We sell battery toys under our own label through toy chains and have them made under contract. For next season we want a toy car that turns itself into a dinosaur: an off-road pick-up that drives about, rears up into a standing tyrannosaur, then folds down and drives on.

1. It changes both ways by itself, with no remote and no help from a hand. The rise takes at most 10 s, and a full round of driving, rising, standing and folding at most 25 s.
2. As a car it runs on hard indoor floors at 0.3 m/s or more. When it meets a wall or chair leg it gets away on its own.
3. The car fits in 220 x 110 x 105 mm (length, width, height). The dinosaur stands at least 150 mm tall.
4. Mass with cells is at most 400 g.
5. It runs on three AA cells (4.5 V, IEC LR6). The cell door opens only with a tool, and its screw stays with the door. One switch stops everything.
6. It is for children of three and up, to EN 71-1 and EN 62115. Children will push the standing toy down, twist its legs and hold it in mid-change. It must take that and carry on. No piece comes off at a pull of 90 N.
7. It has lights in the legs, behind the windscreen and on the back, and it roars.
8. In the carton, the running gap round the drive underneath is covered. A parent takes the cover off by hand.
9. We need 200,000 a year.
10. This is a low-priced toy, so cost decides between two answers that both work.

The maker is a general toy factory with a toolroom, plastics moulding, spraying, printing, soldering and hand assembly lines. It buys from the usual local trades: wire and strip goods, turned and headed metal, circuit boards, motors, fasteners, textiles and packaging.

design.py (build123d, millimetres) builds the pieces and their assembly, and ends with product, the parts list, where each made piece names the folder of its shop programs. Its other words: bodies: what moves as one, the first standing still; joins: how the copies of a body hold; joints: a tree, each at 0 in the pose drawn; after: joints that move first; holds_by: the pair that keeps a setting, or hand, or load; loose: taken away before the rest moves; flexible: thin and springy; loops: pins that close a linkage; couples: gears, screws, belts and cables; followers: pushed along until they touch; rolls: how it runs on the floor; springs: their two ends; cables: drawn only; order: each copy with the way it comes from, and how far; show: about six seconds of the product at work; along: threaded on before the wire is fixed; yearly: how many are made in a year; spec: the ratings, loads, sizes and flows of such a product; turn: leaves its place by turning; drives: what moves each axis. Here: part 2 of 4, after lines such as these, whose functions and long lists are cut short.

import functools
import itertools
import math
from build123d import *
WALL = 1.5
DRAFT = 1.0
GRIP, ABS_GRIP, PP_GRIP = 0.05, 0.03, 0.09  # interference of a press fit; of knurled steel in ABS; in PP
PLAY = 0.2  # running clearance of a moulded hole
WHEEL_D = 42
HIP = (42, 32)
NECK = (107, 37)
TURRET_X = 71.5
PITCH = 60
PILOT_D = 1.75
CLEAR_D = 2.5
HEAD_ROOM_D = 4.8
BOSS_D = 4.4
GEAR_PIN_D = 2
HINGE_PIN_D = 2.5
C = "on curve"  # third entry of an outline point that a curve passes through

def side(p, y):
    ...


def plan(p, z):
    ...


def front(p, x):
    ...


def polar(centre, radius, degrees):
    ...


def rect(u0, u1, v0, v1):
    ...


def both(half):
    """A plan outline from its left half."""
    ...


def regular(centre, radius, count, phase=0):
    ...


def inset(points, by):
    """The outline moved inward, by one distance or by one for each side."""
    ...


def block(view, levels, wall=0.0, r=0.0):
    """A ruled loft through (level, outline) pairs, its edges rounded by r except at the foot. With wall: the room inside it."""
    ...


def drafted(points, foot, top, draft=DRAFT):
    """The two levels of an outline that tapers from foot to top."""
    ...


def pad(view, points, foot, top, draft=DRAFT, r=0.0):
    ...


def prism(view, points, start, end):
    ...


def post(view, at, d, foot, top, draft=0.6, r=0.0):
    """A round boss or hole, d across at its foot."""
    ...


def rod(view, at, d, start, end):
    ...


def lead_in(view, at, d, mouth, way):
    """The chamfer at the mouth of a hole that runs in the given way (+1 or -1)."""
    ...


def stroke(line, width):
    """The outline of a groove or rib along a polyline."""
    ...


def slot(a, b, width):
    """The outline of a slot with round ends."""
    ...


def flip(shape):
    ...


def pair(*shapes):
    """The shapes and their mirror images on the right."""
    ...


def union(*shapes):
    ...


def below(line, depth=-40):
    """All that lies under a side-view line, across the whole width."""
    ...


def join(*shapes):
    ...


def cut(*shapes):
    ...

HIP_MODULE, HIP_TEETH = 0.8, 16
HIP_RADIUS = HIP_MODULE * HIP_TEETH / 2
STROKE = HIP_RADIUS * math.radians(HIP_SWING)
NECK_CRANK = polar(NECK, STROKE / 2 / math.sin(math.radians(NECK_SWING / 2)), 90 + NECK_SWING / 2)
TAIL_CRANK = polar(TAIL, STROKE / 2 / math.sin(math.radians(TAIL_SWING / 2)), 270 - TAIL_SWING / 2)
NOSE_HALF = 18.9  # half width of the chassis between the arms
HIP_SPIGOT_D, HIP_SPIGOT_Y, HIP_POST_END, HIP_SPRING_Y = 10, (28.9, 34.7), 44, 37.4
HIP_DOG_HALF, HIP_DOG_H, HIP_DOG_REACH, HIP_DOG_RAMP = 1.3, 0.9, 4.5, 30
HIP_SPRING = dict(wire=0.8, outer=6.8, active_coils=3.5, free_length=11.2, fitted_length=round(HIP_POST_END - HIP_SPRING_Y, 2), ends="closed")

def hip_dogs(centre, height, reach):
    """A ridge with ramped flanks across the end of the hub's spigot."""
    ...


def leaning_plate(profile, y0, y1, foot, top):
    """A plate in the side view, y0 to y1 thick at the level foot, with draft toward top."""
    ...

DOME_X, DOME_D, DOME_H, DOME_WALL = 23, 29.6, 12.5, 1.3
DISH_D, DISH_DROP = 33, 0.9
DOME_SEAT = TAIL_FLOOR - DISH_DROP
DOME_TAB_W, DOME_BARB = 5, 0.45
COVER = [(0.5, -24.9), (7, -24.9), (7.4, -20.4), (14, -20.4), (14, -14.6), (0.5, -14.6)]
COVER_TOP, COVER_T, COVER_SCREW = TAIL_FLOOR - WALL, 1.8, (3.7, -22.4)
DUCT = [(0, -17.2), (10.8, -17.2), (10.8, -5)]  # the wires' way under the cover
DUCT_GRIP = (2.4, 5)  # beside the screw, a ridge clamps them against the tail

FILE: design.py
@functools.cache
def make_dome():
    """Smooth outside, cut in facets inside; four tabs go through the tail. Two have barbs, which pass as the dome is squeezed oval. z = 0 is its rim."""
    r, catch = DOME_D / 2, -WALL - 0.05
    ball = (r**2 + DOME_H**2) / (2 * DOME_H)
    hook = [(r - 1.15, 0), (r - 1.1, catch - 1), (r - 0.3, catch - 1), (r + 0.05 + DOME_BARB, catch - 0.3), (r + 0.05 + DOME_BARB, catch), (r, catch), (r, 0)]
    with BuildPart() as dome:
        with BuildSketch(Plane.XZ):
            with BuildLine():
                Polyline((r - 0.03, DISH_DROP), (r, 0), (0, 0), (0, DISH_DROP + DOME_H))
                RadiusArc((0, DISH_DROP + DOME_H), (r - 0.03, DISH_DROP), ball)
            make_face()
        revolve(axis=Axis.Z)
        rings = [(DISH_DROP + DOME_H - ball + (ball - DOME_WALL) * math.sin(math.radians(a)), (ball - DOME_WALL) * math.cos(math.radians(a))) for a in (12, 27, 42, 57, 71, 83)]
        cut(block(plan, [(z, regular((0, 0), radius, 16, 11.25)) for z, radius in [(-0.1, rings[0][1] + 0.15), *rings]]))
        plain = [*hook[:2], (r - 0.1, catch - 1), hook[-1]]
        join(*(prism(side, plain if a % 180 else hook, -DOME_TAB_W / 2, DOME_TAB_W / 2).rotate(Axis.Z, a) for a in (0, 90, 180, 270)))
    return dome.part


@functools.cache
def make_wire_cover():
    low, (x, y) = COVER_TOP - COVER_T, DUCT[2]
    with BuildPart() as cover:
        join(pad(plan, COVER, COVER_TOP, low, 3), pad(plan, rect(x - 2.9, x + 2.9, -19.8, y + 1.4), COVER_TOP, low - 2, 6, 2))
        cut(pad(plan, stroke(DUCT[:2], 2.3), COVER_TOP + 0.1, COVER_TOP - 0.95, 3), pad(plan, rect(x - 1.5, x + 1.5, -18.5, y), COVER_TOP + 0.1, low - 0.5, 6))
        join(pad(plan, rect(*DUCT_GRIP, DUCT[0][1] - 1.3, DUCT[0][1] + 1.3), COVER_TOP - 1, COVER_TOP - WIRE_D + 0.02, 20))
        cut(post(plan, (DOME_X, 0), DISH_D + 0.3, COVER_TOP + 0.1, DOME_SEAT - WALL - 0.05, 10), rod(plan, COVER_SCREW, CLEAR_D, low - 1, COVER_TOP + 1))
    return cover.part


# ---------------------------------------------------------------- arms
# Drawn about the shoulder as they hang on the standing dinosaur: u forward, v up.
ARM_RIM = 22.9
ARM_WALL = 1.4
ELBOW, ELBOW_D = (10.2, -9.1), 11.4
UPPER_ARM = [(ARM_RIM, [(-8.4, 1.4), (-6.6, 4), (4, 5.4, C), (16.4, -2), (12, -10), (4, -11.3), (-3.8, -6.3), (-4.6, -1.6)]),
             (27, [(-7.2, 1.3), (-5.9, 3), (4, 3.8, C), (14.4, -2.4), (11.4, -9), (4.2, -10.2), (-2.9, -5.7), (-3.8, -0.8)])]
ARM_PLATE = [(-2.6, 1), (1, 2.6), (7, 1.2, C), (12, -2.6), (5, -2.2)]
FOREARM = [(ARM_RIM, [(10, -2.4), (23.5, -1.4), (23.8, -11), (11, -14.6)]), (27.4, [(11, -4), (23, -3), (23.2, -9.6), (11.5, -12.8)])]
FOREARM_PLATE = [(14.6, -4.6), (22.8, -3.9), (22.8, -6.9), (18.4, -6.9), (15.4, -8.4)]
CUFF = [(ARM_RIM, [(22, -2.4), (25.4, 2), (27.2, 1.4), (26.8, -10.6), (23, -11.3), (21.6, -8.6)]), (28.2, [(22.8, -3.2), (25.2, -0.2), (26.3, -0.5), (26, -9.4), (23.5, -10), (22.5, -8.2)])]
PALM = [(ARM_RIM, [(25, 0.6), (31, 2.6), (33.5, -3), (31.6, -9.2), (25, -10.4)]), (26.4, [(25.4, -0.4), (30.2, 1), (32, -3), (30.6, -8), (25.4, -9.4)])]
FINGERS = [[(28, 0.6), (32.6, 5.8, C), (39.6, 6.4), (39.4, 4.6), (34.6, 2.8, C), (31, -1.8)], [(28, -0.8), (36, 2, C), (43, 0.4), (42.4, -1.3), (36, -2.4, C), (28.5, -4.4)],
           [(28, -5), (33.6, -3.2, C), (39.4, -4.6), (38.8, -6.3), (34.4, -8.5, C), (28.5, -10)]]
ARM_PEG_D, ARM_COLLAR_Y = 6.4, (14.7, 17)


@functools.cache
def make_left_arm():
    with BuildPart() as arm:
        join(block(side, UPPER_ARM, r=0.8), block(side, FOREARM, r=1), block(side, CUFF, r=0.5), block(side, PALM, r=0.6))
        join(post(side, ELBOW, ELBOW_D, ARM_RIM, 28.1, 3, 0.8), post(side, ELBOW, 7.6, 28, 28.7, 8, 0.3), pad(side, ARM_PLATE, 26.6, 27.4, 15), pad(side, FOREARM_PLATE, 27.2, 27.8, 15))
        join(*(pad(side, points, ARM_RIM, 26.7, 3, 0.65) for points in FINGERS))
        cut(pad(side, stroke([polar(ELBOW, 1.9, 235), polar(ELBOW, 1.9, 55)], 1), 29, 28.3, 5))
        cut(*(pad(side, stroke([(-2.6 + 2 * k, -8 - 1.3 * k), (-0.8 + 2 * k, -5.4 - 1.3 * k)], 0.9), 28, 26.3, 5) for k in range(3)))
        cut(union(block(side, UPPER_ARM, ARM_WALL), block(side, FOREARM, ARM_WALL), post(side, ELBOW, ELBOW_D - 2 * ARM_WALL, ARM_RIM, 26.7, 3)))
        # shoulder peg
        join(post(side, (0, 0), ARM_PEG_D + 1.2, 25.7, NOSE_HALF + 0.3), post(side, (0, 0), ARM_PEG_D, NOSE_HALF + 0.4, ARM_COLLAR_Y[0], 0, 0.4))
        cut(post(side, (0, 0), ARM_PEG_D - 2.6, ARM_COLLAR_Y[0] - 0.1, 25.4, 0.6))
    return arm.part


def make_right_arm():
    return mirror(make_left_arm(), Plane.XZ)


# ---------------------------------------------------------------- road wheels
# Drawn along z, with the tyre's inner edge at z = 0.
TYRE_W, TYRE_WEB = 13.8, 7.6
TREAD_BLOCKS = 26
HUB_D, SPOKES, HUB_BEADS, HUB_STEM_D, HUB_STEM_END = 26, 7, 28, 6, 6.2
SPOKE_BACK = TYRE_W - 2.6
AXLE_D = 2.5


@functools.cache
def make_tyre():
    r, rim = WHEEL_D / 2, HUB_D / 2 + 0.15
    with BuildPart() as tyre:
        with BuildSketch(Plane.XZ):
            with BuildLine():
                Polyline((r - 1.1, TYRE_W - 1.5), (r - 0.65, 0), (r - 2.2, 0), (r - 2.5, TYRE_W - 2.4), (r - 3.4, TYRE_W - 1.6), (rim + 1.6, TYRE_W - 1.6), (rim + 1.5, TYRE_WEB),
                         ((HUB_STEM_D - PP_GRIP) / 2, TYRE_WEB), ((HUB_STEM_D - PP_GRIP) / 2, TYRE_WEB + 1.8), (rim - 0.1, TYRE_WEB + 1.8), (rim, TYRE_W - 0.3), (rim + 0.6, TYRE_W), (r - 2.8, TYRE_W))
                RadiusArc((r - 2.8, TYRE_W), (r - 1.1, TYRE_W - 1.5), 1.8)
            make_face()
        revolve(axis=Axis.Z)
        # tread blocks
        tread = block(plan, [(z, [polar((0, 0), r - 1.5, -w), polar((0, 0), out, -w), polar((0, 0), out, w), polar((0, 0), r - 1.5, w)])
                             for z, out, w in ((0, r, 5), (TYRE_W - 2.8, r - 0.13, 4.4), (TYRE_W - 1.2, r - 1.2, 3.8))])
        with PolarLocations(0, TREAD_BLOCKS):
            add(tread)
    return tyre.part


@functools.cache
def make_wheel_hub():
    r, back, face = HUB_D / 2, TYRE_WEB + 1.8, TYRE_W
    with BuildPart() as hub:
        join(post(plan, (0, 0), HUB_D, back, face - 0.5, 1))
        cut(post(plan, (0, 0), HUB_D - 4, face, SPOKE_BACK, 3), post(plan, (0, 0), HUB_D - 3.4, back - 0.1, SPOKE_BACK, 3))
        join(*(post(plan, polar((0, 0), r - 1.1, 360 * k / HUB_BEADS), 1.5, face - 0.6, face, 15) for k in range(HUB_BEADS)))
        for k in range(SPOKES):
            spoke = pad(plan, rect(3, r - 1.4, -1.2, 1.2), SPOKE_BACK, face, 6) & prism(side, [(2, back), (r, back), (r, face - 1.3), (9, face - 0.5), (2, face - 1.2)], -2, 2)
            join(spoke.rotate(Axis.Z, 360 * k / SPOKES), post(plan, polar((0, 0), 4.6, 360 * k / SPOKES), 1.7, SPOKE_BACK, face - 0.2, 5, 0.4))
        join(post(plan, (0, 0), 10.6, SPOKE_BACK, face - 1, 3), post(plan, (0, 0), 7, face - 1.1, face + 0.6, 8, 1.4), post(plan, (0, 0), 7.2, SPOKE_BACK + 0.1, back))
        join(post(plan, (0, 0), HUB_STEM_D, back + 0.1, HUB_STEM_END, 0, 0.4))
        cut(rod(plan, (0, 0), AXLE_D - ABS_GRIP, 0, face - 2), lead_in(plan, (0, 0), AXLE_D - ABS_GRIP, HUB_STEM_END, 1))
    return hub.part


# ---------------------------------------------------------------- gears
# Motor 10 : 30 crown; from there 10 : 36 and 10 : 22 to the drive wheels (24 : 1),
# and worm 1 : 26, 10 : 34, 10 : 38, 9 : 25 to the cam (2800 : 1). Under load: 0.35 m/s, 8 s to stand up, 20 s a cycle. Teeth, pins and slides are greased.
MODULE, SHIFT, BACKLASH, ADDENDUM = 0.5, 0.35, 0.12, 0.85
PINION_TEETH, CROWN_TEETH, TURRET_TEETH, AXLE_CROWN_TEETH = 10, 30, 36, 22
WORM_WHEEL_TEETH, STEP_TEETH, CLUTCH_GEAR_TEETH, CLUTCH_TEETH, OUTPUT_TEETH = 26, 34, 38, 9, 25
OUTPUT_MODULE, SLOW_SHIFT = 0.8, 0.25  # the last stage; the last two stages
WORM_D, WORM_LEAD, WORM_TURNS = 5, math.pi * MODULE, 5
MOTOR_RPM = 8200  # under load and behind the diode, at 4.1 V
TIGHT_BORE, LOOSE_BORE = GEAR_PIN_D - GRIP, GEAR_PIN_D + 0.15
PINION_R, PINION_L = MODULE * PINION_TEETH / 2, 4.5


def centres(a, b, module=MODULE):
    return module * (a + b) / 2


MOTOR_Z = 38
WORM_X = TURRET_X - centres(PINION_TEETH, TURRET_TEETH)
MOTOR_X = WORM_X + 14.5
CROWN_FOOT, WORM_FOOT = 25.1, 40.2
WORM_WHEEL = (WORM_X - WORM_D / 2 - MODULE * WORM_WHEEL_TEETH / 2, 44)
TRAIN_WAYS = (176, 216, 153)  # from each axis to the next
STEP_AXIS = polar(WORM_WHEEL, centres(PINION_TEETH, STEP_TEETH), TRAIN_WAYS[0])
CLUTCH_AXIS = polar(STEP_AXIS, centres(PINION_TEETH, CLUTCH_GEAR_TEETH), TRAIN_WAYS[1])
CAM_AXIS = polar(CLUTCH_AXIS, centres(CLUTCH_TEETH, OUTPUT_TEETH, OUTPUT_MODULE), TRAIN_WAYS[2])
ORIGIN = (0, 0)


def gear_outline(teeth, shift=0.0, module=MODULE, thin=BACKLASH / 2):
    """Involute teeth of 20 degrees, the first on +x."""
    pressure, pitch = math.radians(20), module * teeth / 2
    base, tip, root = pitch * math.cos(pressure), pitch + module * (ADDENDUM + shift), pitch - module * (1.2 - shift)
    start = max(base, root)

    def half(r):
        roll = math.acos(base / max(r, base))
        return math.degrees((math.pi / 2 + 2 * shift * math.tan(pressure)) / teeth - thin / (2 * pitch) + math.tan(pressure) - pressure - math.tan(roll) + roll)

    flank = [(root,)] * (start - root > 0.05) + [(start if start - root > 0.05 else root,), ((start + tip) / 2, C), (tip,)]
    return [(*polar(ORIGIN, r, 360 * k / teeth + s * half(r)), *curve) for k in range(teeth) for s in (-1, 1) for r, *curve in flank[::-s]]


def spur(view, teeth, start, end, shift=SHIFT, module=MODULE):
    """Pinions are shifted outward and their wheels inward."""
    return prism(view, gear_outline(teeth, shift if teeth < 17 else -shift, module), start, end)


CROWN_ROOT, CROWN_TIP = -0.8, 0.25  # from the pitch plane
CROWN_RING = {CROWN_TEETH: ((7.3, 0.59, 0.2), (8.4, 0.78, 0.11)), AXLE_CROWN_TEETH: ((5.4, 0.59, 0.2), (6.2, 0.78, 0.11))}  # radius, half widths at root and tip


def crown_teeth(teeth, level):
    (r0, root0, tip0), (r1, root1, tip1) = CROWN_RING[teeth]
    tooth = block(plan, [(level + CROWN_ROOT - 0.01, [(r0, -root0), (r1, -root1), (r1, root1), (r0, root0)]), (level + CROWN_TIP, [(r0, -tip0), (r1, -tip1), (r1, tip1), (r0, tip0)])])
    return [tooth.rotate(Axis.Z, 360 * k / teeth) for k in range(teeth)]


def pin_bore(view, d, start, end):
    return [rod(view, ORIGIN, d, start - 1, end + 1), lead_in(view, ORIGIN, d, start, 1), lead_in(view, ORIGIN, d, end, -1)]


@functools.cache
def make_pinion():
    with BuildPart() as pinion:
        join(spur(plan, PINION_TEETH, 0, PINION_L))
        cut(*pin_bore(plan, TIGHT_BORE, 0, PINION_L))
    return pinion.part


@functools.cache
def make_crown_gear():
    level = MOTOR_Z - PINION_R - CROWN_FOOT
    face = level + CROWN_ROOT
    with BuildPart() as gear:
        join(spur(plan, PINION_TEETH, 0, 5), post(plan, ORIGIN, 6.4, 5, face - 1.6, -1), post(plan, ORIGIN, 2 * CROWN_RING[CROWN_TEETH][1][0] + 0.2, face, face - 1.7, 1))
        join(*crown_teeth(CROWN_TEETH, level))
        cut(*pin_bore(plan, TIGHT_BORE, 0, face))
    return gear.part


TURRET_GEAR_FOOT, TURRET_GEAR_L, TURRET_GEAR_TEETH_Z = 24.55, 3.8, (0.9, 3)


@functools.cache
def make_turret_gear():
    with BuildPart() as gear:
        join(spur(plan, TURRET_TEETH, *TURRET_GEAR_TEETH_Z), rod(plan, ORIGIN, 4.4, 0, TURRET_GEAR_L))
        cut(*pin_bore(plan, TIGHT_BORE, 0, TURRET_GEAR_L))
    return gear.part


@functools.cache
def make_worm():
    """Single start, right-handed; at z = 0 a groove lies on +x."""
    length, tip, root = WORM_TURNS * WORM_LEAD - 0.3, WORM_D / 2 + 0.9 * MODULE, WORM_D / 2 - 1.15 * MODULE
    flank = [(r, WORM_LEAD / 4 + BACKLASH / 2 + (r - WORM_D / 2) * math.tan(math.radians(20))) for r in (root, tip + 0.2)]
    section = Face(Wire.make_polygon([(r, 0, s * w) for s in (1, -1) for r, w in flank[::s]]))
    turn = Solid.sweep(section, Wire([Edge.make_helix(WORM_LEAD, WORM_LEAD, WORM_D / 2)]), is_frenet=True)
    with BuildPart() as worm:
        join(rod(plan, ORIGIN, 2 * tip, 0, length).rotate(Axis.Z, 40))
        for k in range(-1, WORM_TURNS + 1):
            cut(turn.moved(Pos(0, 0, k * WORM_LEAD)))
        cut(*pin_bore(plan, TIGHT_BORE, 0, length))
    return worm.part


# The gears across the gearbox are drawn at their y.
GEAR_ROOM, BEARING_Y = 8.2, 11.8  # half the room between the bearings of clutch and cam; half the length through them
WORM_WHEEL_Y, STEP_Y, CLUTCH_Y, OUTPUT_Y = (-1.5, 1.5, 8.4), (-1.4, 5.6, 8), (-GEAR_ROOM, -3.2, -2, 3.8), (-GEAR_ROOM, -3.4)
# The clutch is a unit on its own pin: the spring bears on the pin's collar, and the pinion is pressed on the other end.
DOGS, DOG_H, DOG_RING, DOG_RAMP = 6, 0.8, (3.2, 5.3), 36  # with 14 N of spring they slip at 0.36 N m on the cam, which needs 0.17
CLUTCH_SPRING_Y, CLUTCH_COLLAR = 1.6, (4.4, 0.6)  # seat in the gear; diameter, thickness
CLUTCH_SPRING = dict(wire=0.6, outer=4.4, active_coils=5, free_length=9, fitted_length=round(GEAR_ROOM - CLUTCH_COLLAR[1] - CLUTCH_SPRING_Y, 2), ends="closed")
CAM_SHAFT_D, CAM_Y = 3, (12.3, 16)


@functools.cache
def make_worm_wheel():
    y0, y1, y2 = WORM_WHEEL_Y
    with BuildPart() as gear:
        join(prism(side, gear_outline(WORM_WHEEL_TEETH), y0, y1), spur(side, PINION_TEETH, y1, y2))
        cut(*pin_bore(side, LOOSE_BORE, y0, y2))
    return gear.part


@functools.cache
def make_step_gear():
    y0, y1, y2 = STEP_Y
    with BuildPart() as gear:
        join(spur(side, PINION_TEETH, y0, y1, SLOW_SHIFT), spur(side, STEP_TEETH, y1, y2))
        cut(*pin_bore(side, LOOSE_BORE, y0, y2))
    return gear.part


def dogs(foot, top, phase):
    """Ramped teeth of the overload clutch."""
    ramp = math.degrees(DOG_H / 2 * math.tan(math.radians(DOG_RAMP)) / (sum(DOG_RING) / 2))
    inner, outer = DOG_RING
    ring = lambda a, w, r: [polar(ORIGIN, inner, a - w), polar(ORIGIN, r, a - w), polar(ORIGIN, r, a + w), polar(ORIGIN, inner, a + w)]
    return [block(side, [(foot, ring(a, 90 / DOGS + ramp - 0.2, outer)), (top, ring(a, 90 / DOGS - ramp - 0.2, outer - 0.25))]) for a in (phase + 360 * k / DOGS for k in range(DOGS))]


@functools.cache
def make_clutch_gear():
    face, back = CLUTCH_Y[2] + DOG_H, CLUTCH_Y[3]
    with BuildPart() as gear:
        join(spur(side, CLUTCH_GEAR_TEETH, face, back, SLOW_SHIFT), *dogs(face, face - DOG_H, 180 / DOGS))
        cut(post(side, ORIGIN, CLUTCH_SPRING["outer"] + 0.4, back, CLUTCH_SPRING_Y, 2), *pin_bore(side, LOOSE_BORE, face, CLUTCH_SPRING_Y))
        cut(post(side, ORIGIN, 15, back, face + 1.6, 3) - post(side, ORIGIN, 7.8, face + 1.5, back + 0.1, 3))
    return gear.part


@functools.cache
def make_clutch_pinion():
    y0, y1, y2, _ = CLUTCH_Y
    with BuildPart() as gear:
        join(spur(side, CLUTCH_TEETH, y0, y1, SLOW_SHIFT, OUTPUT_MODULE), rod(side, ORIGIN, 2 * DOG_RING[1] + 0.4, y1, y2), *dogs(y2, y2 + DOG_H, 0))
        cut(*pin_bore(side, TIGHT_BORE, y0, y2))
    return gear.part


def coil(spring):
    with BuildPart() as tube:
        with BuildSketch():
            Circle(spring["outer"] / 2)
            Circle(spring["outer"] / 2 - spring["wire"], mode=Mode.SUBTRACT)
        extrude(amount=spring["fitted_length"])
    return tube.part


def make_clutch_spring():
    return coil(CLUTCH_SPRING)


def make_clutch_pin():
    """Along z, about the middle of the gearbox."""
    d, thickness = CLUTCH_COLLAR
    with BuildPart() as pin:
        Cylinder(GEAR_PIN_D / 2, 2 * BEARING_Y)
        chamfer(pin.edges().filter_by(GeomType.CIRCLE), GEAR_PIN_D / 10)
        join(rod(plan, ORIGIN, d, GEAR_ROOM - thickness, GEAR_ROOM))
    return pin.part


@functools.cache
def make_output_gear():
    """Its sleeve fills the room between the bearings; half of its bore grips the shaft."""
    y0, y1 = OUTPUT_Y
    with BuildPart() as gear:
        join(spur(side, OUTPUT_TEETH, y0, y1, SLOW_SHIFT, OUTPUT_MODULE), post(side, ORIGIN, 5.6, y1, GEAR_ROOM))
        cut(post(side, ORIGIN, 14.6, y1, y0 + 1.8, 2) - post(side, ORIGIN, 6.2, y0 + 1.7, y1 + 0.1, 1.4))
        cut(*pin_bore(side, CAM_SHAFT_D - GRIP, y0, 0), post(side, ORIGIN, CAM_SHAFT_D + 0.3, GEAR_ROOM + 0.1, 0))
    return gear.part


# The cam's front goes down as it turns, and the roller runs 3.6 over its axis: so the rise pushes within 8 degrees of the yoke's way.
CAM_BASE, ROLLER_Z, ROLLER_D, ROLLER_Y = 8.5, 47.5, 8, (12.5, 16.1)  # the base is from the cam's axis to the roller's, along x
ROLLER = (CAM_AXIS[0] + CAM_BASE, ROLLER_Z)
CAM_PHASES = (20, 90, 205, 340)  # standing, folding, driving, rising: degrees from the middle of the stand


def ramped(t, ramp):
    """From 0 to 1 at a steady rate, which it takes the given share to reach and to leave."""
    t = min(max(t, 0), 1)
    start = lambda u: u * u / (2 * ramp * (1 - ramp))
    return start(t) if t < ramp else 1 - start(1 - t) if t > 1 - ramp else (t - ramp / 2) / (1 - ramp)


def cam_lift(turn):
    """The share of the stroke at a cam angle. The rise is slowest at first, where the weight bears most."""
    a, b, c, d = CAM_PHASES
    rise = ramped((turn - c) / (d - c), 0.12)
    return 1 - ramped((turn - a) / (b - a), 0.5) + rise * (2 + rise) / 3


def cam_outline(inward=0.0):
    def path(turn):
        ahead, over = CAM_BASE + STROKE * cam_lift(turn), ROLLER_Z - CAM_AXIS[1]
        return polar(polar(ORIGIN, ahead, turn), over, turn + 90)

    def at(turn):
        before, here, after = path(turn - 0.01), path(turn), path(turn + 0.01)
        step = (ROLLER_D / 2 + inward) / math.dist(before, after)
        return (here[0] - (after[1] - before[1]) * step, here[1] + (after[0] - before[0]) * step)

    a, b, c, d = CAM_PHASES
    runs = ((a, b, 28), (b, c, 2), (c, d, 40), (d, a + 360, 2))
    return [(*at(t0 + (t1 - t0) * k / n), *[C] * (k > 0)) for t0, t1, n in runs for k in range(n)]


@functools.cache
def make_cam():
    y0, y1 = CAM_Y
    with BuildPart() as cam:
        join(prism(side, cam_outline(), y0, y1))
        cut(prism(side, cam_outline(1.8), y1 - 1.8, y1 + 1) - rod(side, ORIGIN, 7.6, y0, y1 + 2))
        cut(*pin_bore(side, CAM_SHAFT_D - GRIP, y0, y1))
    return cam.part


def make_roller():
    width = ROLLER_Y[1] - ROLLER_Y[0]
    with BuildPart() as roller:
        join(rod(plan, ORIGIN, ROLLER_D, 0, width))
        cut(*pin_bore(plan, LOOSE_BORE, 0, width))
    return roller.part


# The flat shaft fits a hub two ways round, and so do the hub's teeth, lugs and dogs: the legs cannot be put on out of step.
HIP_BAR, HIP_BAR_HALF, HIP_JOURNAL_D, HIP_PINION_Y = (4, 3), 33, 10.6, (16.3, 20.3)
HIP_LUG_R, HIP_LUG_W, HIP_LUG_T = 7.2, 2.4, 2


def make_hip_shaft():
    with BuildPart() as shaft:
        with BuildSketch(Plane.XZ):
            Rectangle(*HIP_BAR)
        extrude(amount=HIP_BAR_HALF, both=True)
    return shaft.part

@functools.cache
def make_hip_hub():
    (y0, y1), (shoulder, end), (u, v) = HIP_PINION_Y, HIP_SPIGOT_Y, (size / 2 + 0.02 for size in HIP_BAR)
    socket = rect(-u, u, -v, v)
    with BuildPart() as hub:
        join(prism(side, gear_outline(HIP_TEETH, module=HIP_MODULE), y0, y1), post(side, ORIGIN, HIP_JOURNAL_D, y1, shoulder))
        join(post(side, ORIGIN, HIP_SPIGOT_D, shoulder, end, 0.6, 0.2), post(side, ORIGIN, BOSS_D + 0.2, end, HIP_POST_END, 0.7), hip_dogs(ORIGIN, HIP_DOG_H, HIP_DOG_REACH))
        # two lugs meet a block in the chassis at the ends of the swing
        join(prism(side, rect(-HIP_LUG_R, HIP_LUG_R, -HIP_LUG_W / 2, HIP_LUG_W / 2), y1, y1 + HIP_LUG_T))
        cut(block(side, [(y0 - 0.1, inset(socket, -0.55)), (y0 + 0.5, inset(socket, -0.15)), (HIP_BAR_HALF + 0.1, socket)]))
        cut(post(side, ORIGIN, PILOT_D, HIP_POST_END, end + 2))
    return hub.part


def make_hip_spring():
    return coil(HIP_SPRING)


# ---------------------------------------------------------------- yoke
RAIL_Y, RAIL_FOOT, RAIL_TOP, NECK_RAIL = (16.4, 19.2), HIP[1] + HIP_RADIUS + 1.2 * HIP_MODULE, 49.2, (46.1, 53.5)
FORK_Y, RAIL_STEP = (15.8, 18.2), (80, 83)  # between the jaw's pegs the rails stand further in
GUIDE_X, GUIDE_Y, GUIDE_FOOT = (85, 93.2), (16, 17.2), 42.6  # two tabs run between the chassis' walls, and stop at its front
RAIL_WINDOW = (ROLLER[0] - 3.1, ROLLER[0] + 20, ROLLER_Z - 2.7, ROLLER_Z + 2.7)
RACK_TEETH, FORK_PLAY = 7, 0.1
EYE_ROOM, EYE_END = 0.3, 4  # under and over the crank pin's path; from the pin to the rail's end
LADDER, LADDER_FOOT = (68, 76, 84, 92), 49
NECK_FIN = [(65.4, NECK_RAIL[1]), (66, 64), (84, 62), (88, NECK_RAIL[1])]
NECK_CELLS = [rect(x, x + 5.4, 47.4, 52.2) for x in (55, 61.8, 68.6)]
SPRING_Y, SPRING_Z, SPRING_POSTS, SPRING_POST_D = -14.2, 42.9, (9.5, 47), 2.4  # the posts: x on the gearbox and on the yoke
# The return spring's lengths are inside its hooks, which go round the posts.
RETURN_SPRING = dict(wire=0.5, outer=4, active_coils=44, free_length=28.5, initial_tension=1.5, fitted_length=round(SPRING_POSTS[1] - SPRING_POSTS[0] + STROKE + SPRING_POST_D, 2), ends="hooks")
TAIL_BAR, TAIL_FORK_FLOOR, TAIL_FORK_HALF = (51.6, 55.5), 57.1, 8.7
TAIL_PRONGS = (62, 63.9)  # tops; the front one keeps the crank pin in while a hand bends the tail back onto the deck
# The tappet pushes the yoke through a spring that is fitted at 36 N, more than the lift asks, and takes the whole stroke at 60 N.
# A hand on back, head or tail folds the standing toy against it, and the toy stands up again when it is let go
POCKET_X, POCKET_Y, POCKET_ROOF, POCKET_WALL = (67.4, 97.6), 4.7, 58.8, 1.4
OVERLOAD_AT, TAPPET_HEAD = (10.3, 53.2), (67.5, 69.5)  # y, z; x
OVERLOAD_SPRING = dict(wire=1.2, outer=10.6, active_coils=10, free_length=42.2, fitted_length=28, ends="closed")
TAPPET_Y, SHOE_L, ROLLER_PIN_L = (12.5, 16.25, 20.4), 13.3, 10  # web, and shoe beside it


def make_overload_spring():
    return coil(OVERLOAD_SPRING)


@functools.cache
def make_tappet():
    """Its shoe slides in the window of the left rail and carries the roller's pin; its head lies in the spring's pocket."""
    (y0, y1, y2), (x0, _, z0, z1), (back, face) = TAPPET_Y, RAIL_WINDOW, TAPPET_HEAD
    shoe, start, end = rect(x0 + 0.15, x0 + 0.15 + SHOE_L, z0 + 0.1, z1 - 0.1), ROLLER[0] + ROLLER_D / 2 + 0.6, ROLLER_Y[0] - 0.1 + ROLLER_PIN_L
    web = [(start, z0 + 0.1), shoe[1], (46, 48), (back + 0.5, 50.6), (back + 0.5, 55.8), (46, 52.8), (start, 52)]
    with BuildPart() as tappet:
        join(pad(side, web, y1, y0, 0.55), pad(side, shoe, y1, y2, 0.55), post(side, ROLLER, 4.9, y2 - 0.1, end))
        join(pad(side, rect(back, face + 0.02, 48, POCKET_ROOF - 0.15), y1, POCKET_Y + 0.25, 0.55))
        cut(rod(side, ROLLER, TIGHT_BORE, y1 - 1, end + 1), lead_in(side, ROLLER, TIGHT_BORE, y1, 1))
    return tappet.part


def make_return_spring():
    return coil(RETURN_SPRING)


def yoke_foot():
    """The underside of the yoke in the side view, with its rack; in the car a gap stands over the hip."""
    pitch, line, lean = math.pi * HIP_MODULE, HIP[1] + HIP_RADIUS, math.tan(math.radians(20))
    tip = line - ADDENDUM * HIP_MODULE
    half = lambda z: pitch / 4 - BACKLASH / 4 + (z - line) * lean
    rack = [(HIP[0] + (k + 0.5) * pitch + s * half(z), z) for k in range(2 - RACK_TEETH, 2) for s, z in ((-1, RAIL_FOOT), (-1, tip), (1, tip), (1, RAIL_FOOT))]
    return [(-40, TAIL_BAR[0]), (TAIL_CRANK[0] + 1, TAIL_BAR[0]), (-5, RAIL_FOOT), *rack, (50, RAIL_FOOT), (56, NECK_RAIL[0]), (130, NECK_RAIL[0])]


def fork_slot(x, floor, low, high):
    """The slot with its lead-in, and the room over the rear prong."""
    w = (HINGE_PIN_D + FORK_PLAY) / 2
    return [(x + w + 0.42, high), (x + w + 0.06, high - 0.6), (x + w, floor), (x - w, floor), (x - w - 0.04, low - 0.6), (x - w - 0.4, low), (x - 5, low), (x - 5, high)]


def rail_plan():
    (y0, y1), (f0, f1), (x0, x1) = RAIL_Y, FORK_Y, RAIL_STEP
    return pad(plan, [(-60, y0), (x0, y0), (x1, f0), (200, f0), (200, f1), (x1, f1), (x0, y1), (-60, y1)], 36, 60, 0.55)


def rail_window():
    return pad(side, inset(rect(*RAIL_WINDOW), -0.04), RAIL_Y[1] + 0.5, RAIL_Y[0] - 0.3, 0.55)


def neck_eye():
    """The head's crank pin rides in it. It is closed all round, so it holds when a hand forces the snout down."""
    (x, low), high = NECK_CRANK, NECK[1] + math.dist(NECK, NECK_CRANK)
    eye = slot((x, low - EYE_ROOM), (x, high + EYE_ROOM), HINGE_PIN_D + FORK_PLAY)
    return pad(side, inset(eye, -0.03), FORK_Y[1] + 0.3, FORK_Y[0] - 0.3, 0.55)


def spring_pocket(grow=0.0):
    """Open below, where the gearbox shuts it, and at the rear for the tappet's web."""
    (x0, x1), web, rail, fork = POCKET_X, TAPPET_Y[0] - 0.6, RAIL_Y[0] + 0.2, GUIDE_Y[0]
    points = [(x0 - 4, web), (x0, web), (x0, POCKET_Y), (x1, POCKET_Y), (x1, fork), (RAIL_STEP[1], fork), (RAIL_STEP[0], rail), (x0 - 4, rail)]
    return pad(plan, inset(points, -grow), NECK_RAIL[0], POCKET_ROOF + grow, 0.55)


@functools.cache
def make_yoke():
    tx, end, wall = TAIL_CRANK[0], NECK_CRANK[0] + EYE_END, POCKET_Y - POCKET_WALL
    top = [(tx - 4.4, 30), (tx - 4, TAIL_BAR[1]), (-3, TAIL_BAR[1]), (1.5, RAIL_TOP), (16, RAIL_TOP), (20, NECK_RAIL[1]), *NECK_FIN, (end, NECK_RAIL[1]), (end + 0.4, 30)]
    with BuildPart() as yoke:
        join(*pair(prism(side, top, 0, 25) & rail_plan()))
        cut(below(yoke_foot()))
        # the ribbed neck
        cut(*pair(*(pad(side, cell, RAIL_Y[1], RAIL_Y[0] + 1.3, 3) for cell in NECK_CELLS)))
        join(*(pad(plan, rect(x - 1, x + 1, -17.5, wall + 0.5), LADDER_FOOT, NECK_RAIL[1] + 1.5) for x in LADDER))
        join(pad(plan, rect(LADDER[0], LADDER[-1], -7.8, -6), LADDER_FOOT, NECK_RAIL[1] + 0.7))
        # pocket of the overload spring, windows, eyes, guide tabs, cross bar and fork for the tail, post for the return spring
        join(pad(plan, rect(POCKET_X[0] - POCKET_WALL, POCKET_X[1] + POCKET_WALL, wall, 17.6), LADDER_FOOT, POCKET_ROOF + POCKET_WALL, 0.55, 0.6))
        cut(spring_pocket(), *pair(rail_window(), neck_eye()))
        join(*pair(pad(plan, rect(*GUIDE_X, *GUIDE_Y), NECK_RAIL[0], GUIDE_FOOT, 0.55, 0.3)))
        join(pad(plan, rect(tx - 4.1, tx + 4, -17.5, 17.5), *TAIL_BAR), pad(plan, rect(tx - 3.95, tx + 3.9, -TAIL_FORK_HALF, TAIL_FORK_HALF), TAIL_BAR[1] - 0.1, TAIL_PRONGS[1]))
        cut(prism(side, fork_slot(tx, TAIL_FORK_FLOOR, *TAIL_PRONGS), -10, 10))
        join(rod(side, (SPRING_POSTS[1], SPRING_Z), SPRING_POST_D, -BOX_HALF - 0.3, -RAIL_Y[0] - 0.5))
    return yoke.part


# ---------------------------------------------------------------- gearbox and motor
BOX_HALF, BOX_WALL, BOX_FOOT, BOX_BROW, BOX_TOP = 12, 1.2, 23.25, 52.1, 56.1
MOTOR_D, MOTOR_FLATS, MOTOR_L, MOTOR_NOSE, MOTOR_TAIL, MOTOR_SHAFT = 20, 15, 25, (6, 1.6), (10, 2), 9.5  # 130 size
BOX_FRONT, BOX_CHIN = MOTOR_X + MOTOR_L + 1.5, 28.9
BOX = [(6, BOX_FOOT), (84, BOX_FOOT), (87, BOX_CHIN), (BOX_FRONT, BOX_CHIN), (BOX_FRONT, 47.4), (65.4, 47.4), (65, BOX_BROW), (55, BOX_BROW), (46, BOX_TOP), (12, BOX_TOP), (6, 50)]
GEAR_PIN_Y, PIN_SEAT_D = (-7, 11), GEAR_PIN_D + 0.06  # the pins of worm wheel and step gear stand in blind holes
GEAR_AXES = (WORM_WHEEL, STEP_AXIS)
BEARINGS = ((CLUTCH_AXIS, GEAR_PIN_D), (CAM_AXIS, CAM_SHAFT_D))  # these shafts turn in both walls
BOX_SCREWS, BOX_SEAT = [(11, 28.3), (50.3, 28.3), (69.6, 43.5), (29, 51.8)], 10
TERMINAL = (MOTOR_X + MOTOR_L - 2.5, 4.5, MOTOR_Z + MOTOR_FLATS / 2 + 2)
# The lift thrusts the worm down, so the crown leaves the motor's pinion its clearance of 0.2; the shaft's point stands on the sole, and floats 0.1 under the brow.
WORM_SHAFT, TURRET_SHAFT = (22.3, 28.5), (11.6, 22)  # foot, length


def gearbox_notches():
    """In the seam: bearings of the upright shafts, seats of the motor's ends, window for its terminals."""
    return [rod(plan, (TURRET_X, 0), LOOSE_BORE, 20, sum(TURRET_SHAFT) + 0.2), rod(plan, (WORM_X, 0), LOOSE_BORE, WORM_SHAFT[0] - 0.02, BOX_BROW - BOX_WALL - 0.1),
            rod(front, (0, MOTOR_Z), MOTOR_NOSE[0] + 0.1, MOTOR_X - 3, MOTOR_X + 1), rod(front, (0, MOTOR_Z), MOTOR_TAIL[0] + 0.1, MOTOR_X + MOTOR_L, MOTOR_X + 30),
            pad(side, rect(TERMINAL[0] - 4.5, TERMINAL[0] + 2.4, 44, 50), -0.1, 7.4, 3)]


def gearbox_shell():
    """The left shell with the ribs, seats and bearings that both halves have."""
    levels, inner, mouth = drafted(BOX, 0, BOX_HALF, 0.6), BOX_HALF - BOX_WALL + 0.1, GEAR_ROOM + 0.15
    ribs = [rect(TURRET_X - 2.4, MOTOR_X - 1, 31.9, 33.3), rect(MOTOR_X - 1.4, MOTOR_X - 0.12, 29, 46.5), rect(MOTOR_X - 1, 88, 29.1, MOTOR_Z - MOTOR_FLATS / 2 - 0.05), rect(WORM_X - 2.4, 64.4, 48, 49.2)]
    cheeks = [rect(x - 0.6, x + 0.6, 29.5, 46.5) for x in (MOTOR_X + 4, MOTOR_X + 16)]
    sole = pad(side, rect(WORM_X - 2.3, WORM_X + 2.3, WORM_SHAFT[0] - BOX_WALL, BOX_FOOT + 0.3), 0, 2.3, 0.6)
    shell = (block(side, levels, r=0.6) - block(side, levels, BOX_WALL)).fuse(
        sole, *(pad(side, inset(points, -0.1), inner, 0, 0.55) for points in ribs), *(pad(side, points, inner, 7.4) for points in cheeks), *(post(side, at, d + 2.8, inner, mouth, DRAFT) for at, d in BEARINGS))
    can = rod(front, (0, MOTOR_Z), MOTOR_D + 0.1, MOTOR_X, MOTOR_X + 20) & prism(side, rect(60, 110, MOTOR_Z - MOTOR_FLATS / 2, MOTOR_Z + MOTOR_FLATS / 2), -1, 12)
    return shell.cut(*gearbox_notches(), can, rod(side, HIP, 5.6, 0, 14), *(hole for at, d in BEARINGS for hole in (rod(side, at, d + 0.15, 5, 14), lead_in(side, at, d + 0.15, mouth, 1))))


@functools.cache
def make_left_gearbox():
    inner, mouths = BOX_HALF - BOX_WALL + 0.1, (WORM_WHEEL_Y[2] + 0.25, STEP_Y[2] + 0.25)
    with BuildPart() as half:
        join(gearbox_shell())
        join(*(post(side, at, 4.6, inner, mouth, DRAFT) for at, mouth in zip(GEAR_AXES, mouths)), *(post(side, at, HEAD_ROOM_D + 2.4, inner, BOX_SEAT - 2.3) for at in BOX_SCREWS))
        join(*(pad(side, rect(x - 3.3, x + 3.3, BOX_FOOT + BOX_WALL / 2, z), inner, BOX_SEAT - 2.3, 0.6) for x, z in BOX_SCREWS[:2]))
        for at, mouth in zip(GEAR_AXES, mouths):
            cut(rod(side, at, PIN_SEAT_D, 0, GEAR_PIN_Y[1] + 0.1), lead_in(side, at, PIN_SEAT_D, mouth, 1))
        for at in BOX_SCREWS:
            cut(rod(side, at, HEAD_ROOM_D, BOX_SEAT, 14), rod(side, at, CLEAR_D, 5, 14), post(side, at, BOSS_D + 0.3, 7, BOX_SEAT - 1.4, 4))
    return half.part


@functools.cache
def make_right_gearbox():
    inner, mouths = -BOX_HALF + BOX_WALL - 0.1, (WORM_WHEEL_Y[0] - 0.25, STEP_Y[0] - 0.25)
    with BuildPart() as half:
        join(flip(gearbox_shell()))
        join(*(post(side, at, 4.6, inner, mouth, DRAFT) for at, mouth in zip(GEAR_AXES, mouths)), *(post(side, at, BOSS_D - 0.3, BOX_SEAT - 1.4, inner, -0.8) for at in BOX_SCREWS))
        join(*(pad(side, rect(x - 0.7, x + 0.7, z + 1.1, z + 3.5), inner, 0) for x, z in BOX_SCREWS[2:]))
        join(rod(side, (SPRING_POSTS[0], SPRING_Z), SPRING_POST_D, -BOX_HALF + 0.1, -RAIL_Y[0] + 0.3))
        for at, mouth in zip(GEAR_AXES, mouths):
            cut(rod(side, at, PIN_SEAT_D, 0, GEAR_PIN_Y[0]), lead_in(side, at, PIN_SEAT_D, mouth, -1), post(side, at, 2.5, -BOX_HALF - 0.1, GEAR_PIN_Y[0] - 1.3))
        for at in BOX_SCREWS:
            cut(post(side, at, PILOT_D, BOX_SEAT, 1.6), post(side, at, 2.2, -BOX_HALF - 0.1, 0))
    return half.part


def make_motor():
    """Can, end cap and terminals; the shaft runs along +z from the front face at z = 0."""
    with BuildPart() as motor:
        with BuildSketch():
            Circle(MOTOR_D / 2)
            Rectangle(MOTOR_FLATS, MOTOR_D + 1, mode=Mode.INTERSECT)
        extrude(amount=-MOTOR_L)
        join(rod(plan, ORIGIN, MOTOR_NOSE[0], 0, MOTOR_NOSE[1]), rod(plan, ORIGIN, MOTOR_TAIL[0], -MOTOR_L, -MOTOR_L - MOTOR_TAIL[1]))
        with Locations(*((MOTOR_FLATS / 2 + 1, s * TERMINAL[1], MOTOR_X - TERMINAL[0]) for s in (1, -1))):
            Box(2.2, 0.3, 2)
        cut(rod(plan, ORIGIN, GEAR_PIN_D + 0.06, -MOTOR_L, 3))
    return motor.part


def make_motor_shaft():
    with BuildPart() as shaft:
        join(rod(plan, ORIGIN, GEAR_PIN_D, -MOTOR_L + 0.1, MOTOR_SHAFT))
    return shaft.part


def make_motor_capacitor():
    """100 nF disc, its legs bent out to the motor's terminals."""
    with BuildPart() as capacitor:
        Cylinder(2, 1.8)
        fillet(capacitor.edges().filter_by(GeomType.CIRCLE), 0.7)
        join(rod(side, ORIGIN, 0.5, -TERMINAL[1] + 0.15, TERMINAL[1] - 0.15))
    return capacitor.part


# ---------------------------------------------------------------- turret, its inside
# Drawn about its own axis, at its height in the car.
# The drive wheels stand 0.6 lower than the road wheels, so they carry the car and its front wheels only skim the floor.
# The cage hangs on the steel shaft by a long sleeve, whose small end takes the weight under the gearbox; its rim stays 1 clear of the well.
DRIVE_WHEEL_D, DRIVE_WHEEL_Y, DRIVE_WHEEL_BOSS, DRIVE_AXLE_L, DRIVE_AXLE_Z = 19.2, (7.7, 11.3), 0.3, 23, 9
DRIVE_WHEEL_W, DRIVE_RIM_D, DRIVE_RIM_SLOPE, DRIVE_TYRE_STRETCH = DRIVE_WHEEL_Y[1] - DRIVE_WHEEL_Y[0], 16, 9, 0.6
PITCH_SWING = round(PITCH - math.degrees((DRIVE_WHEEL_D / 2 - DRIVE_AXLE_Z) / TURRET_X), 2)
CAGE_D, CAGE_FOOT, CAGE_TOP, CAGE_WALL, CAGE_SLEEVE_D, CAGE_THRUST_D = 32.2, 6.2, 20.3, 1.2, 5.4, 3.6
CAGE_RIB = (6, 7.3)  # y, at the axle
AXLE_CROWN_BACK = PINION_R - CAGE_RIB[0] + 0.05
DISC_T = 1.5
DISC_SCREW, DISC_PEG, DISC_WINDOW = (-11.2, 0), (13.1, 0), rect(8.6, 11, -2.6, 2.6)
CROWN_GUARD = [(CAGE_FOOT - 0.2, rect(-7.8, 7.8, 0.6, 6.4)), (1.3, rect(-3.8, 3.8, 0.9, 6.1))]
PLATFORM = 23.2
RING_D, RING_FOOT, WELL_D = 43, 4.5, 34.2
TRANSIT_D, TRANSIT_HOLE_D, TRANSIT_Z, TRANSIT_PLAY, TRANSIT_GRIP = 46.2, 30, (0.1, 9.8), 0.8, 0.2


@functools.cache
def make_turret_cage():
    ceiling, seat, sleeve_foot = CAGE_TOP - CAGE_WALL, LOOSE_BORE / 2, TURRET_SHAFT[0] + PINION_L + 0.15
    notch = [(-seat - 0.2, 5), (-seat, DRIVE_AXLE_Z), (0, DRIVE_AXLE_Z + seat, C), (seat, DRIVE_AXLE_Z), (seat + 0.2, 5)]
    with BuildPart() as cage:
        join(post(plan, ORIGIN, CAGE_D, CAGE_FOOT, CAGE_TOP, 0.6, 0.8))
        cut(post(plan, ORIGIN, CAGE_D - 2 * CAGE_WALL, CAGE_FOOT - 0.1, ceiling))
        join(post(plan, ORIGIN, CAGE_SLEEVE_D, ceiling + 0.1, sleeve_foot), post(plan, ORIGIN, CAGE_SLEEVE_D, CAGE_TOP - 0.1, BOX_FOOT - 0.6), post(plan, ORIGIN, CAGE_THRUST_D, CAGE_TOP, BOX_FOOT - 0.05))
        join(*pair(pad(plan, rect(-4.5, 4.5, CAGE_RIB[0] - 0.1, CAGE_RIB[1] + 0.1), ceiling + 0.1, CAGE_FOOT + 0.1, 0.55)))
        join(*(post(plan, at, BOSS_D, ceiling + 0.1, CAGE_FOOT) for at in (DISC_SCREW, DISC_PEG)))
        cut(prism(side, notch, -8, 8), rod(plan, ORIGIN, GEAR_PIN_D + 0.12, 10, 25), lead_in(plan, ORIGIN, GEAR_PIN_D, BOX_FOOT - 0.05, -1))
        cut(post(plan, DISC_SCREW, PILOT_D, CAGE_FOOT, 17), post(plan, DISC_PEG, 2.1, CAGE_FOOT, 17))
    return cage.part


@functools.cache
def make_turret_disc():
    low, seat = CAGE_FOOT - DISC_T, LOOSE_BORE / 2
    with BuildPart() as disc:
        join(post(plan, ORIGIN, CAGE_D, CAGE_FOOT, low, 2, 0.4), post(plan, DISC_PEG, 1.9, CAGE_FOOT - 0.1, CAGE_FOOT + 2.5, 1, 0.4))
        join(*pair(pad(plan, rect(-seat + 0.05, seat - 0.05, *CAGE_RIB), CAGE_FOOT - 0.1, DRIVE_AXLE_Z - seat)))
        cut(*pair(pad(plan, rect(-9.6, 9.6, DRIVE_WHEEL_Y[0] - 0.35, DRIVE_WHEEL_Y[1] + 0.4), CAGE_FOOT + 0.1, low - 0.1, 0)))
        join(block(plan, CROWN_GUARD, r=0.8))
        cut(block(plan, [(CAGE_FOOT + 0.1, CROWN_GUARD[0][1]), *CROWN_GUARD[1:]], 1), pad(plan, DISC_WINDOW, 7, 3, 0), rod(plan, DISC_SCREW, CLEAR_D, 3, 7))
    return disc.part


def drive_rim(d):
    """Its ridge keeps the tyre on."""
    return [post(plan, ORIGIN, d, 0, s * DRIVE_WHEEL_W / 2, DRIVE_RIM_SLOPE) for s in (1, -1)]


@functools.cache
def make_drive_wheel():
    half = DRIVE_WHEEL_W / 2
    hub = half + DRIVE_WHEEL_BOSS
    with BuildPart() as wheel:
        join(*drive_rim(DRIVE_RIM_D), rod(plan, ORIGIN, 4.2, -hub, hub))
        cut(*(post(plan, ORIGIN, DRIVE_RIM_D - 3.2, s * half, s * 0.7, 5) - post(plan, ORIGIN, 5, s * 0.6, s * 3, 5) for s in (1, -1)), *pin_bore(plan, TIGHT_BORE, -hub, hub))
    return wheel.part


@functools.cache
def make_drive_tyre():
    """As moulded; it is stretched onto its wheel."""
    with BuildPart() as tyre:
        Cylinder(DRIVE_WHEEL_D / 2, DRIVE_WHEEL_W)
        fillet(tyre.edges().filter_by(GeomType.CIRCLE), 1.2)
        cut(*drive_rim(DRIVE_RIM_D - DRIVE_TYRE_STRETCH))
    return tyre.part


@functools.cache
def make_axle_crown():
    """z = 0 is its pitch plane."""
    with BuildPart() as gear:
        join(rod(plan, ORIGIN, 2 * CROWN_RING[AXLE_CROWN_TEETH][1][0] + 0.2, CROWN_ROOT - 1.4, CROWN_ROOT), rod(plan, ORIGIN, 4.4, AXLE_CROWN_BACK, 1.2), *crown_teeth(AXLE_CROWN_TEETH, 0))
        cut(*pin_bore(plan, TIGHT_BORE, AXLE_CROWN_BACK, 1.2))
    return gear.part


def ring_d(z):
    return RING_D + 2 * (z - RING_FOOT) * math.tan(math.radians(DRAFT))


@functools.cache
def make_transit_ring():
    low, top = TRANSIT_Z
    with BuildPart() as ring:
        join(post(plan, ORIGIN, TRANSIT_D, top, low, DRAFT, 0.8))
        cut(post(plan, ORIGIN, ring_d(top) + TRANSIT_PLAY, top, low + 1.2, DRAFT), rod(plan, ORIGIN, TRANSIT_HOLE_D, low - 1, top))
        # three ribs stand 0.2 into the chassis ring, so the thin wall springs and holds with about 6 N; they stop on its rim
        grip = [(ring_d(z) / 2 - TRANSIT_GRIP, z) for z in (RING_FOOT, top - 1.4)]
        rib = [(19, low + 1.1), (19.1, RING_FOOT), *grip, (ring_d(top) / 2 + TRANSIT_PLAY / 2 + 0.1, top - 0.2), (TRANSIT_D / 2 - 0.6, top - 0.2), (TRANSIT_D / 2 - 0.6, low + 1.1)]
        join(*(leaning_plate(rib, -0.6, 0.6, low, top).rotate(Axis.Z, a) for a in (15, 135, 255)))
    return ring.part


# ---------------------------------------------------------------- chassis
SPLIT, UNDERSIDE, CHEST, CHASSIS_TOP = HIP[1], 5, 10, 62.8
WAIST = both([(-25, 23), (-20, 28.7), (56.2, 28.7), (64.3, 26), (64.9, 0, C)])
TUB = drafted(WAIST, SPLIT, 0, 0.7)
NOSE = drafted(both([(55, NOSE_HALF), (114, NOSE_HALF)]), 46, 0, 0.6)
NOSE_END = 104.7
KEEL = [(-50, 36), (-25.5, 26.8), (-13, UNDERSIDE), (48.2, UNDERSIDE), (48.4, CHEST), (89.5, CHEST), (90, 23.5), (93, 26), (NOSE_END - 0.2, 26.6), (NOSE_END, 33.2), (109, 33.2), (111, 35.6), (111.1, NECK[1]), (140, NECK[1])]
KEEL_INSIDE = [(-50, 38), (-24.1, 27.6), (-12.1, UNDERSIDE + WALL), (46.9, UNDERSIDE + WALL), (47, CHEST + WALL), (88, CHEST + WALL), (88.5, 24.2), (92.4, 27.6), (NOSE_END - 1.8, 28.1), (NOSE_END - 1.5, 50), (140, 50)]
TUB_RIM = [(-60, SPLIT), (64.4, SPLIT), (67.5, 46), (NOSE_END - 0.1, 46), (NOSE_END + 0.3, 40.8), (109, 40.8), (111, 38.4), (111.1, NECK[1]), (140, NECK[1])]
HOOD = [(SPLIT, WAIST), (56, both([(-24.4, 20.5), (-19.7, 25), (55.8, 25), (63.9, 23), (64.5, 0, C)])), (CHASSIS_TOP, both([(-20.5, 17.5), (-17, 21.6), (55.4, 21.6), (63.6, 20.6), (64.2, 0, C)]))]
POD = [(SPLIT, rect(43, 64.2, 14.7, 26)), (48, rect(43.5, 64, 15, 25.8)), (66, rect(57.6, 63.3, 15.6, 24.7))]
POD_RECESS = [(52.5, 57), (58.3, 64), (61.8, 64), (62, 53.5)]
NECK_GAP = 19.6

# Battery bay for three AA cells (IEC LR6, 14.5 x 50.5 at most)
CELL_D, CELL_L, CELL_PITCH, CELL_Z = 14.3, 50.3, 14.5, 14.2
BAY_X = (3.2, 46.9)
CELL_XS = [sum(BAY_X) / 2 + k * CELL_PITCH for k in (-1, 0, 1)]
BAY_HALF = 26.85
BAY = drafted(both([(BAY_X[0] - 0.15, BAY_HALF + 0.2), (BAY_X[1] + 0.15, BAY_HALF + 0.2)]), UNDERSIDE - 1, PLATFORM - WALL, 0.55)
CONTACT_T, CONTACT_W, CONTACT_Z, TAG_W, TAG_TOP, TAG_BARB = 0.2, 10, (6.8, PLATFORM - WALL), 3, 26.2, 0.1
# A coil spring at each minus pole presses the cell on the flat plate at its plus pole: 3.1 to 4.5 N on cells from 49.2 to 50.5 long. It goes solid without a set.
CELL_SPRING = dict(wire=0.4, outer=5, active_coils=2.5, free_length=7, fitted_length=round(2 * (BAY_HALF - CONTACT_T) - CELL_L, 2), ends="closed")
CELL_WAYS = (1, -1, 1)  # the side of each plus pole
CONTACT_TAGS = [(CELL_XS[0], -1), (CELL_XS[2], 1), ((CELL_XS[0] + CELL_XS[1]) / 2, 1), ((CELL_XS[1] + CELL_XS[2]) / 2, -1)]
DOOR_T, DOOR_SCREW, DOOR_HOOK = 1.5, (-1.5, 0), (22.4, 25.6)
# The door's screw is captive: a push-on washer rides on its neck. It runs in a steel nut
DOOR_THREAD, DOOR_SCREW_L, DOOR_NECK, RETAINER = 2.5, 8, (1.8, 5.5), (1.9, 5, 0.5)  # neck: diameter, length; washer: bore, diameter, thickness
NUT_AF, NUT_H, NUT_Z = 5, 2, 9.2  # ISO 4032 M2.5
NUT_RIM = NUT_Z + NUT_H + 0.6
NUT_LUG, NUT_LUG_T, NUT_LUG_WAYS = rect(1.7, 3.8, -1.1, 1.1), 0.9, (60, 180, 300)  # three lugs of the rim are heat-staked over the nut
CHASSIS_SCREWS, CHASSIS_SEAT = [(-9, 22.8), (53.6, 22.6)], SPLIT - WALL
SLEEVE_D, AXLE_BOSS_D, REAR_WHEEL_Y = 4, 7, 29.3
SLEEVE_HALF = REAR_WHEEL_Y + HUB_STEM_END - PLAY  # sleeve and bosses reach into the tyres, up to the hubs
SWITCH, SWITCH_BODY, SWITCH_THROW, SWITCH_SEAT = (-8, 12.6), (4.4, 8.6, 4.7), 2, 8.2
SOUND_BOARD, BOARD_Z, BOARD_T = rect(-15, 3, -18.6, 18.6), 27, 1
WIRE_D, WIRE_BEND, WIRE_HOLE_D, WIRE_PITCH = 0.8, 3.2, 0.8, 2.2
WIRE_PADS = {name: [(-13.3, y - k * WIRE_PITCH) for k in range(count)] for name, y, count in (("supply", 16.6, 3), ("speaker", -6.8, 2))}  # plus and minus; the supply's third is its transistor's gate
SOCKET_X, SOCKET_H, PLUG_H = 0.65, 4.25, 6.3  # JST SH, top entry; the heights are over the board
SOCKETS = {"left lamp": (12.5, 2), "cab lamp": (6.4, 2), "right lamp": (0.3, 2), "motor": (-6.8, 4), "dome": (-14.4, 3)}  # y, ways
BOARD_SCREW, BOARD_PEG = (-7.5, -13.6), (-12.4, 5.4)
SOUND_BOARD_HOLES = [(BOARD_SCREW, 2.4), (BOARD_PEG, 2)]
SPEAKER_D, SPEAKER_X, SPEAKER_Z, SPEAKER_MAGNET = 27, (-21.2, -16.3), 37.6, 0.4  # the magnet stands so far behind the frame
SOUND_SLOTS = (-12, -9, -6, -3, 0)
TAIL_LAMP = (18, SPLIT + 0.1, 43, -30.4)  # half width, foot, top, rear face
LAMP_FLANGE, LAMP_RIB_Y = (-22.9, -21.8), (16, 18)  # x; the ribs that back it
JAW_LIFTER = (100.4, 102.6, 21.4, 22.8)
WIRE_NOTCH = (33.2, 2.8)  # x, width
NECK_WIRES = (-13.2, 44.2)  # y, z


def chassis_room(wall=WALL):
    return union(block(plan, TUB, wall), block(plan, NOSE, wall))


def chassis_notches():
    """In the left seam: the hip's bearing and the way of the lamp wires."""
    x, width = WIRE_NOTCH
    return [rod(side, HIP, HIP_JOURNAL_D + PLAY, 26, 30), pad(plan, rect(x - width / 2, x + width / 2, 26, 30), SPLIT + 0.1, SPLIT - 2.6, 3)]


def neck_wire_grip():
    """A slit in the front wall that pinches the cab lamp's pair of wires."""
    y, z = NECK_WIRES
    return pad(plan, rect(NOSE_END - 2.2, NOSE_END + 0.6, y - WIRE_D + 0.02, y + WIRE_D - 0.02), 46.1, z - WIRE_D / 2, 0.6)


def nut_lugs(points, foot, top):
    return [pad(plan, points, foot, top).rotate(Axis.Z, a).moved(Pos(*DOOR_SCREW)) for a in NUT_LUG_WAYS]
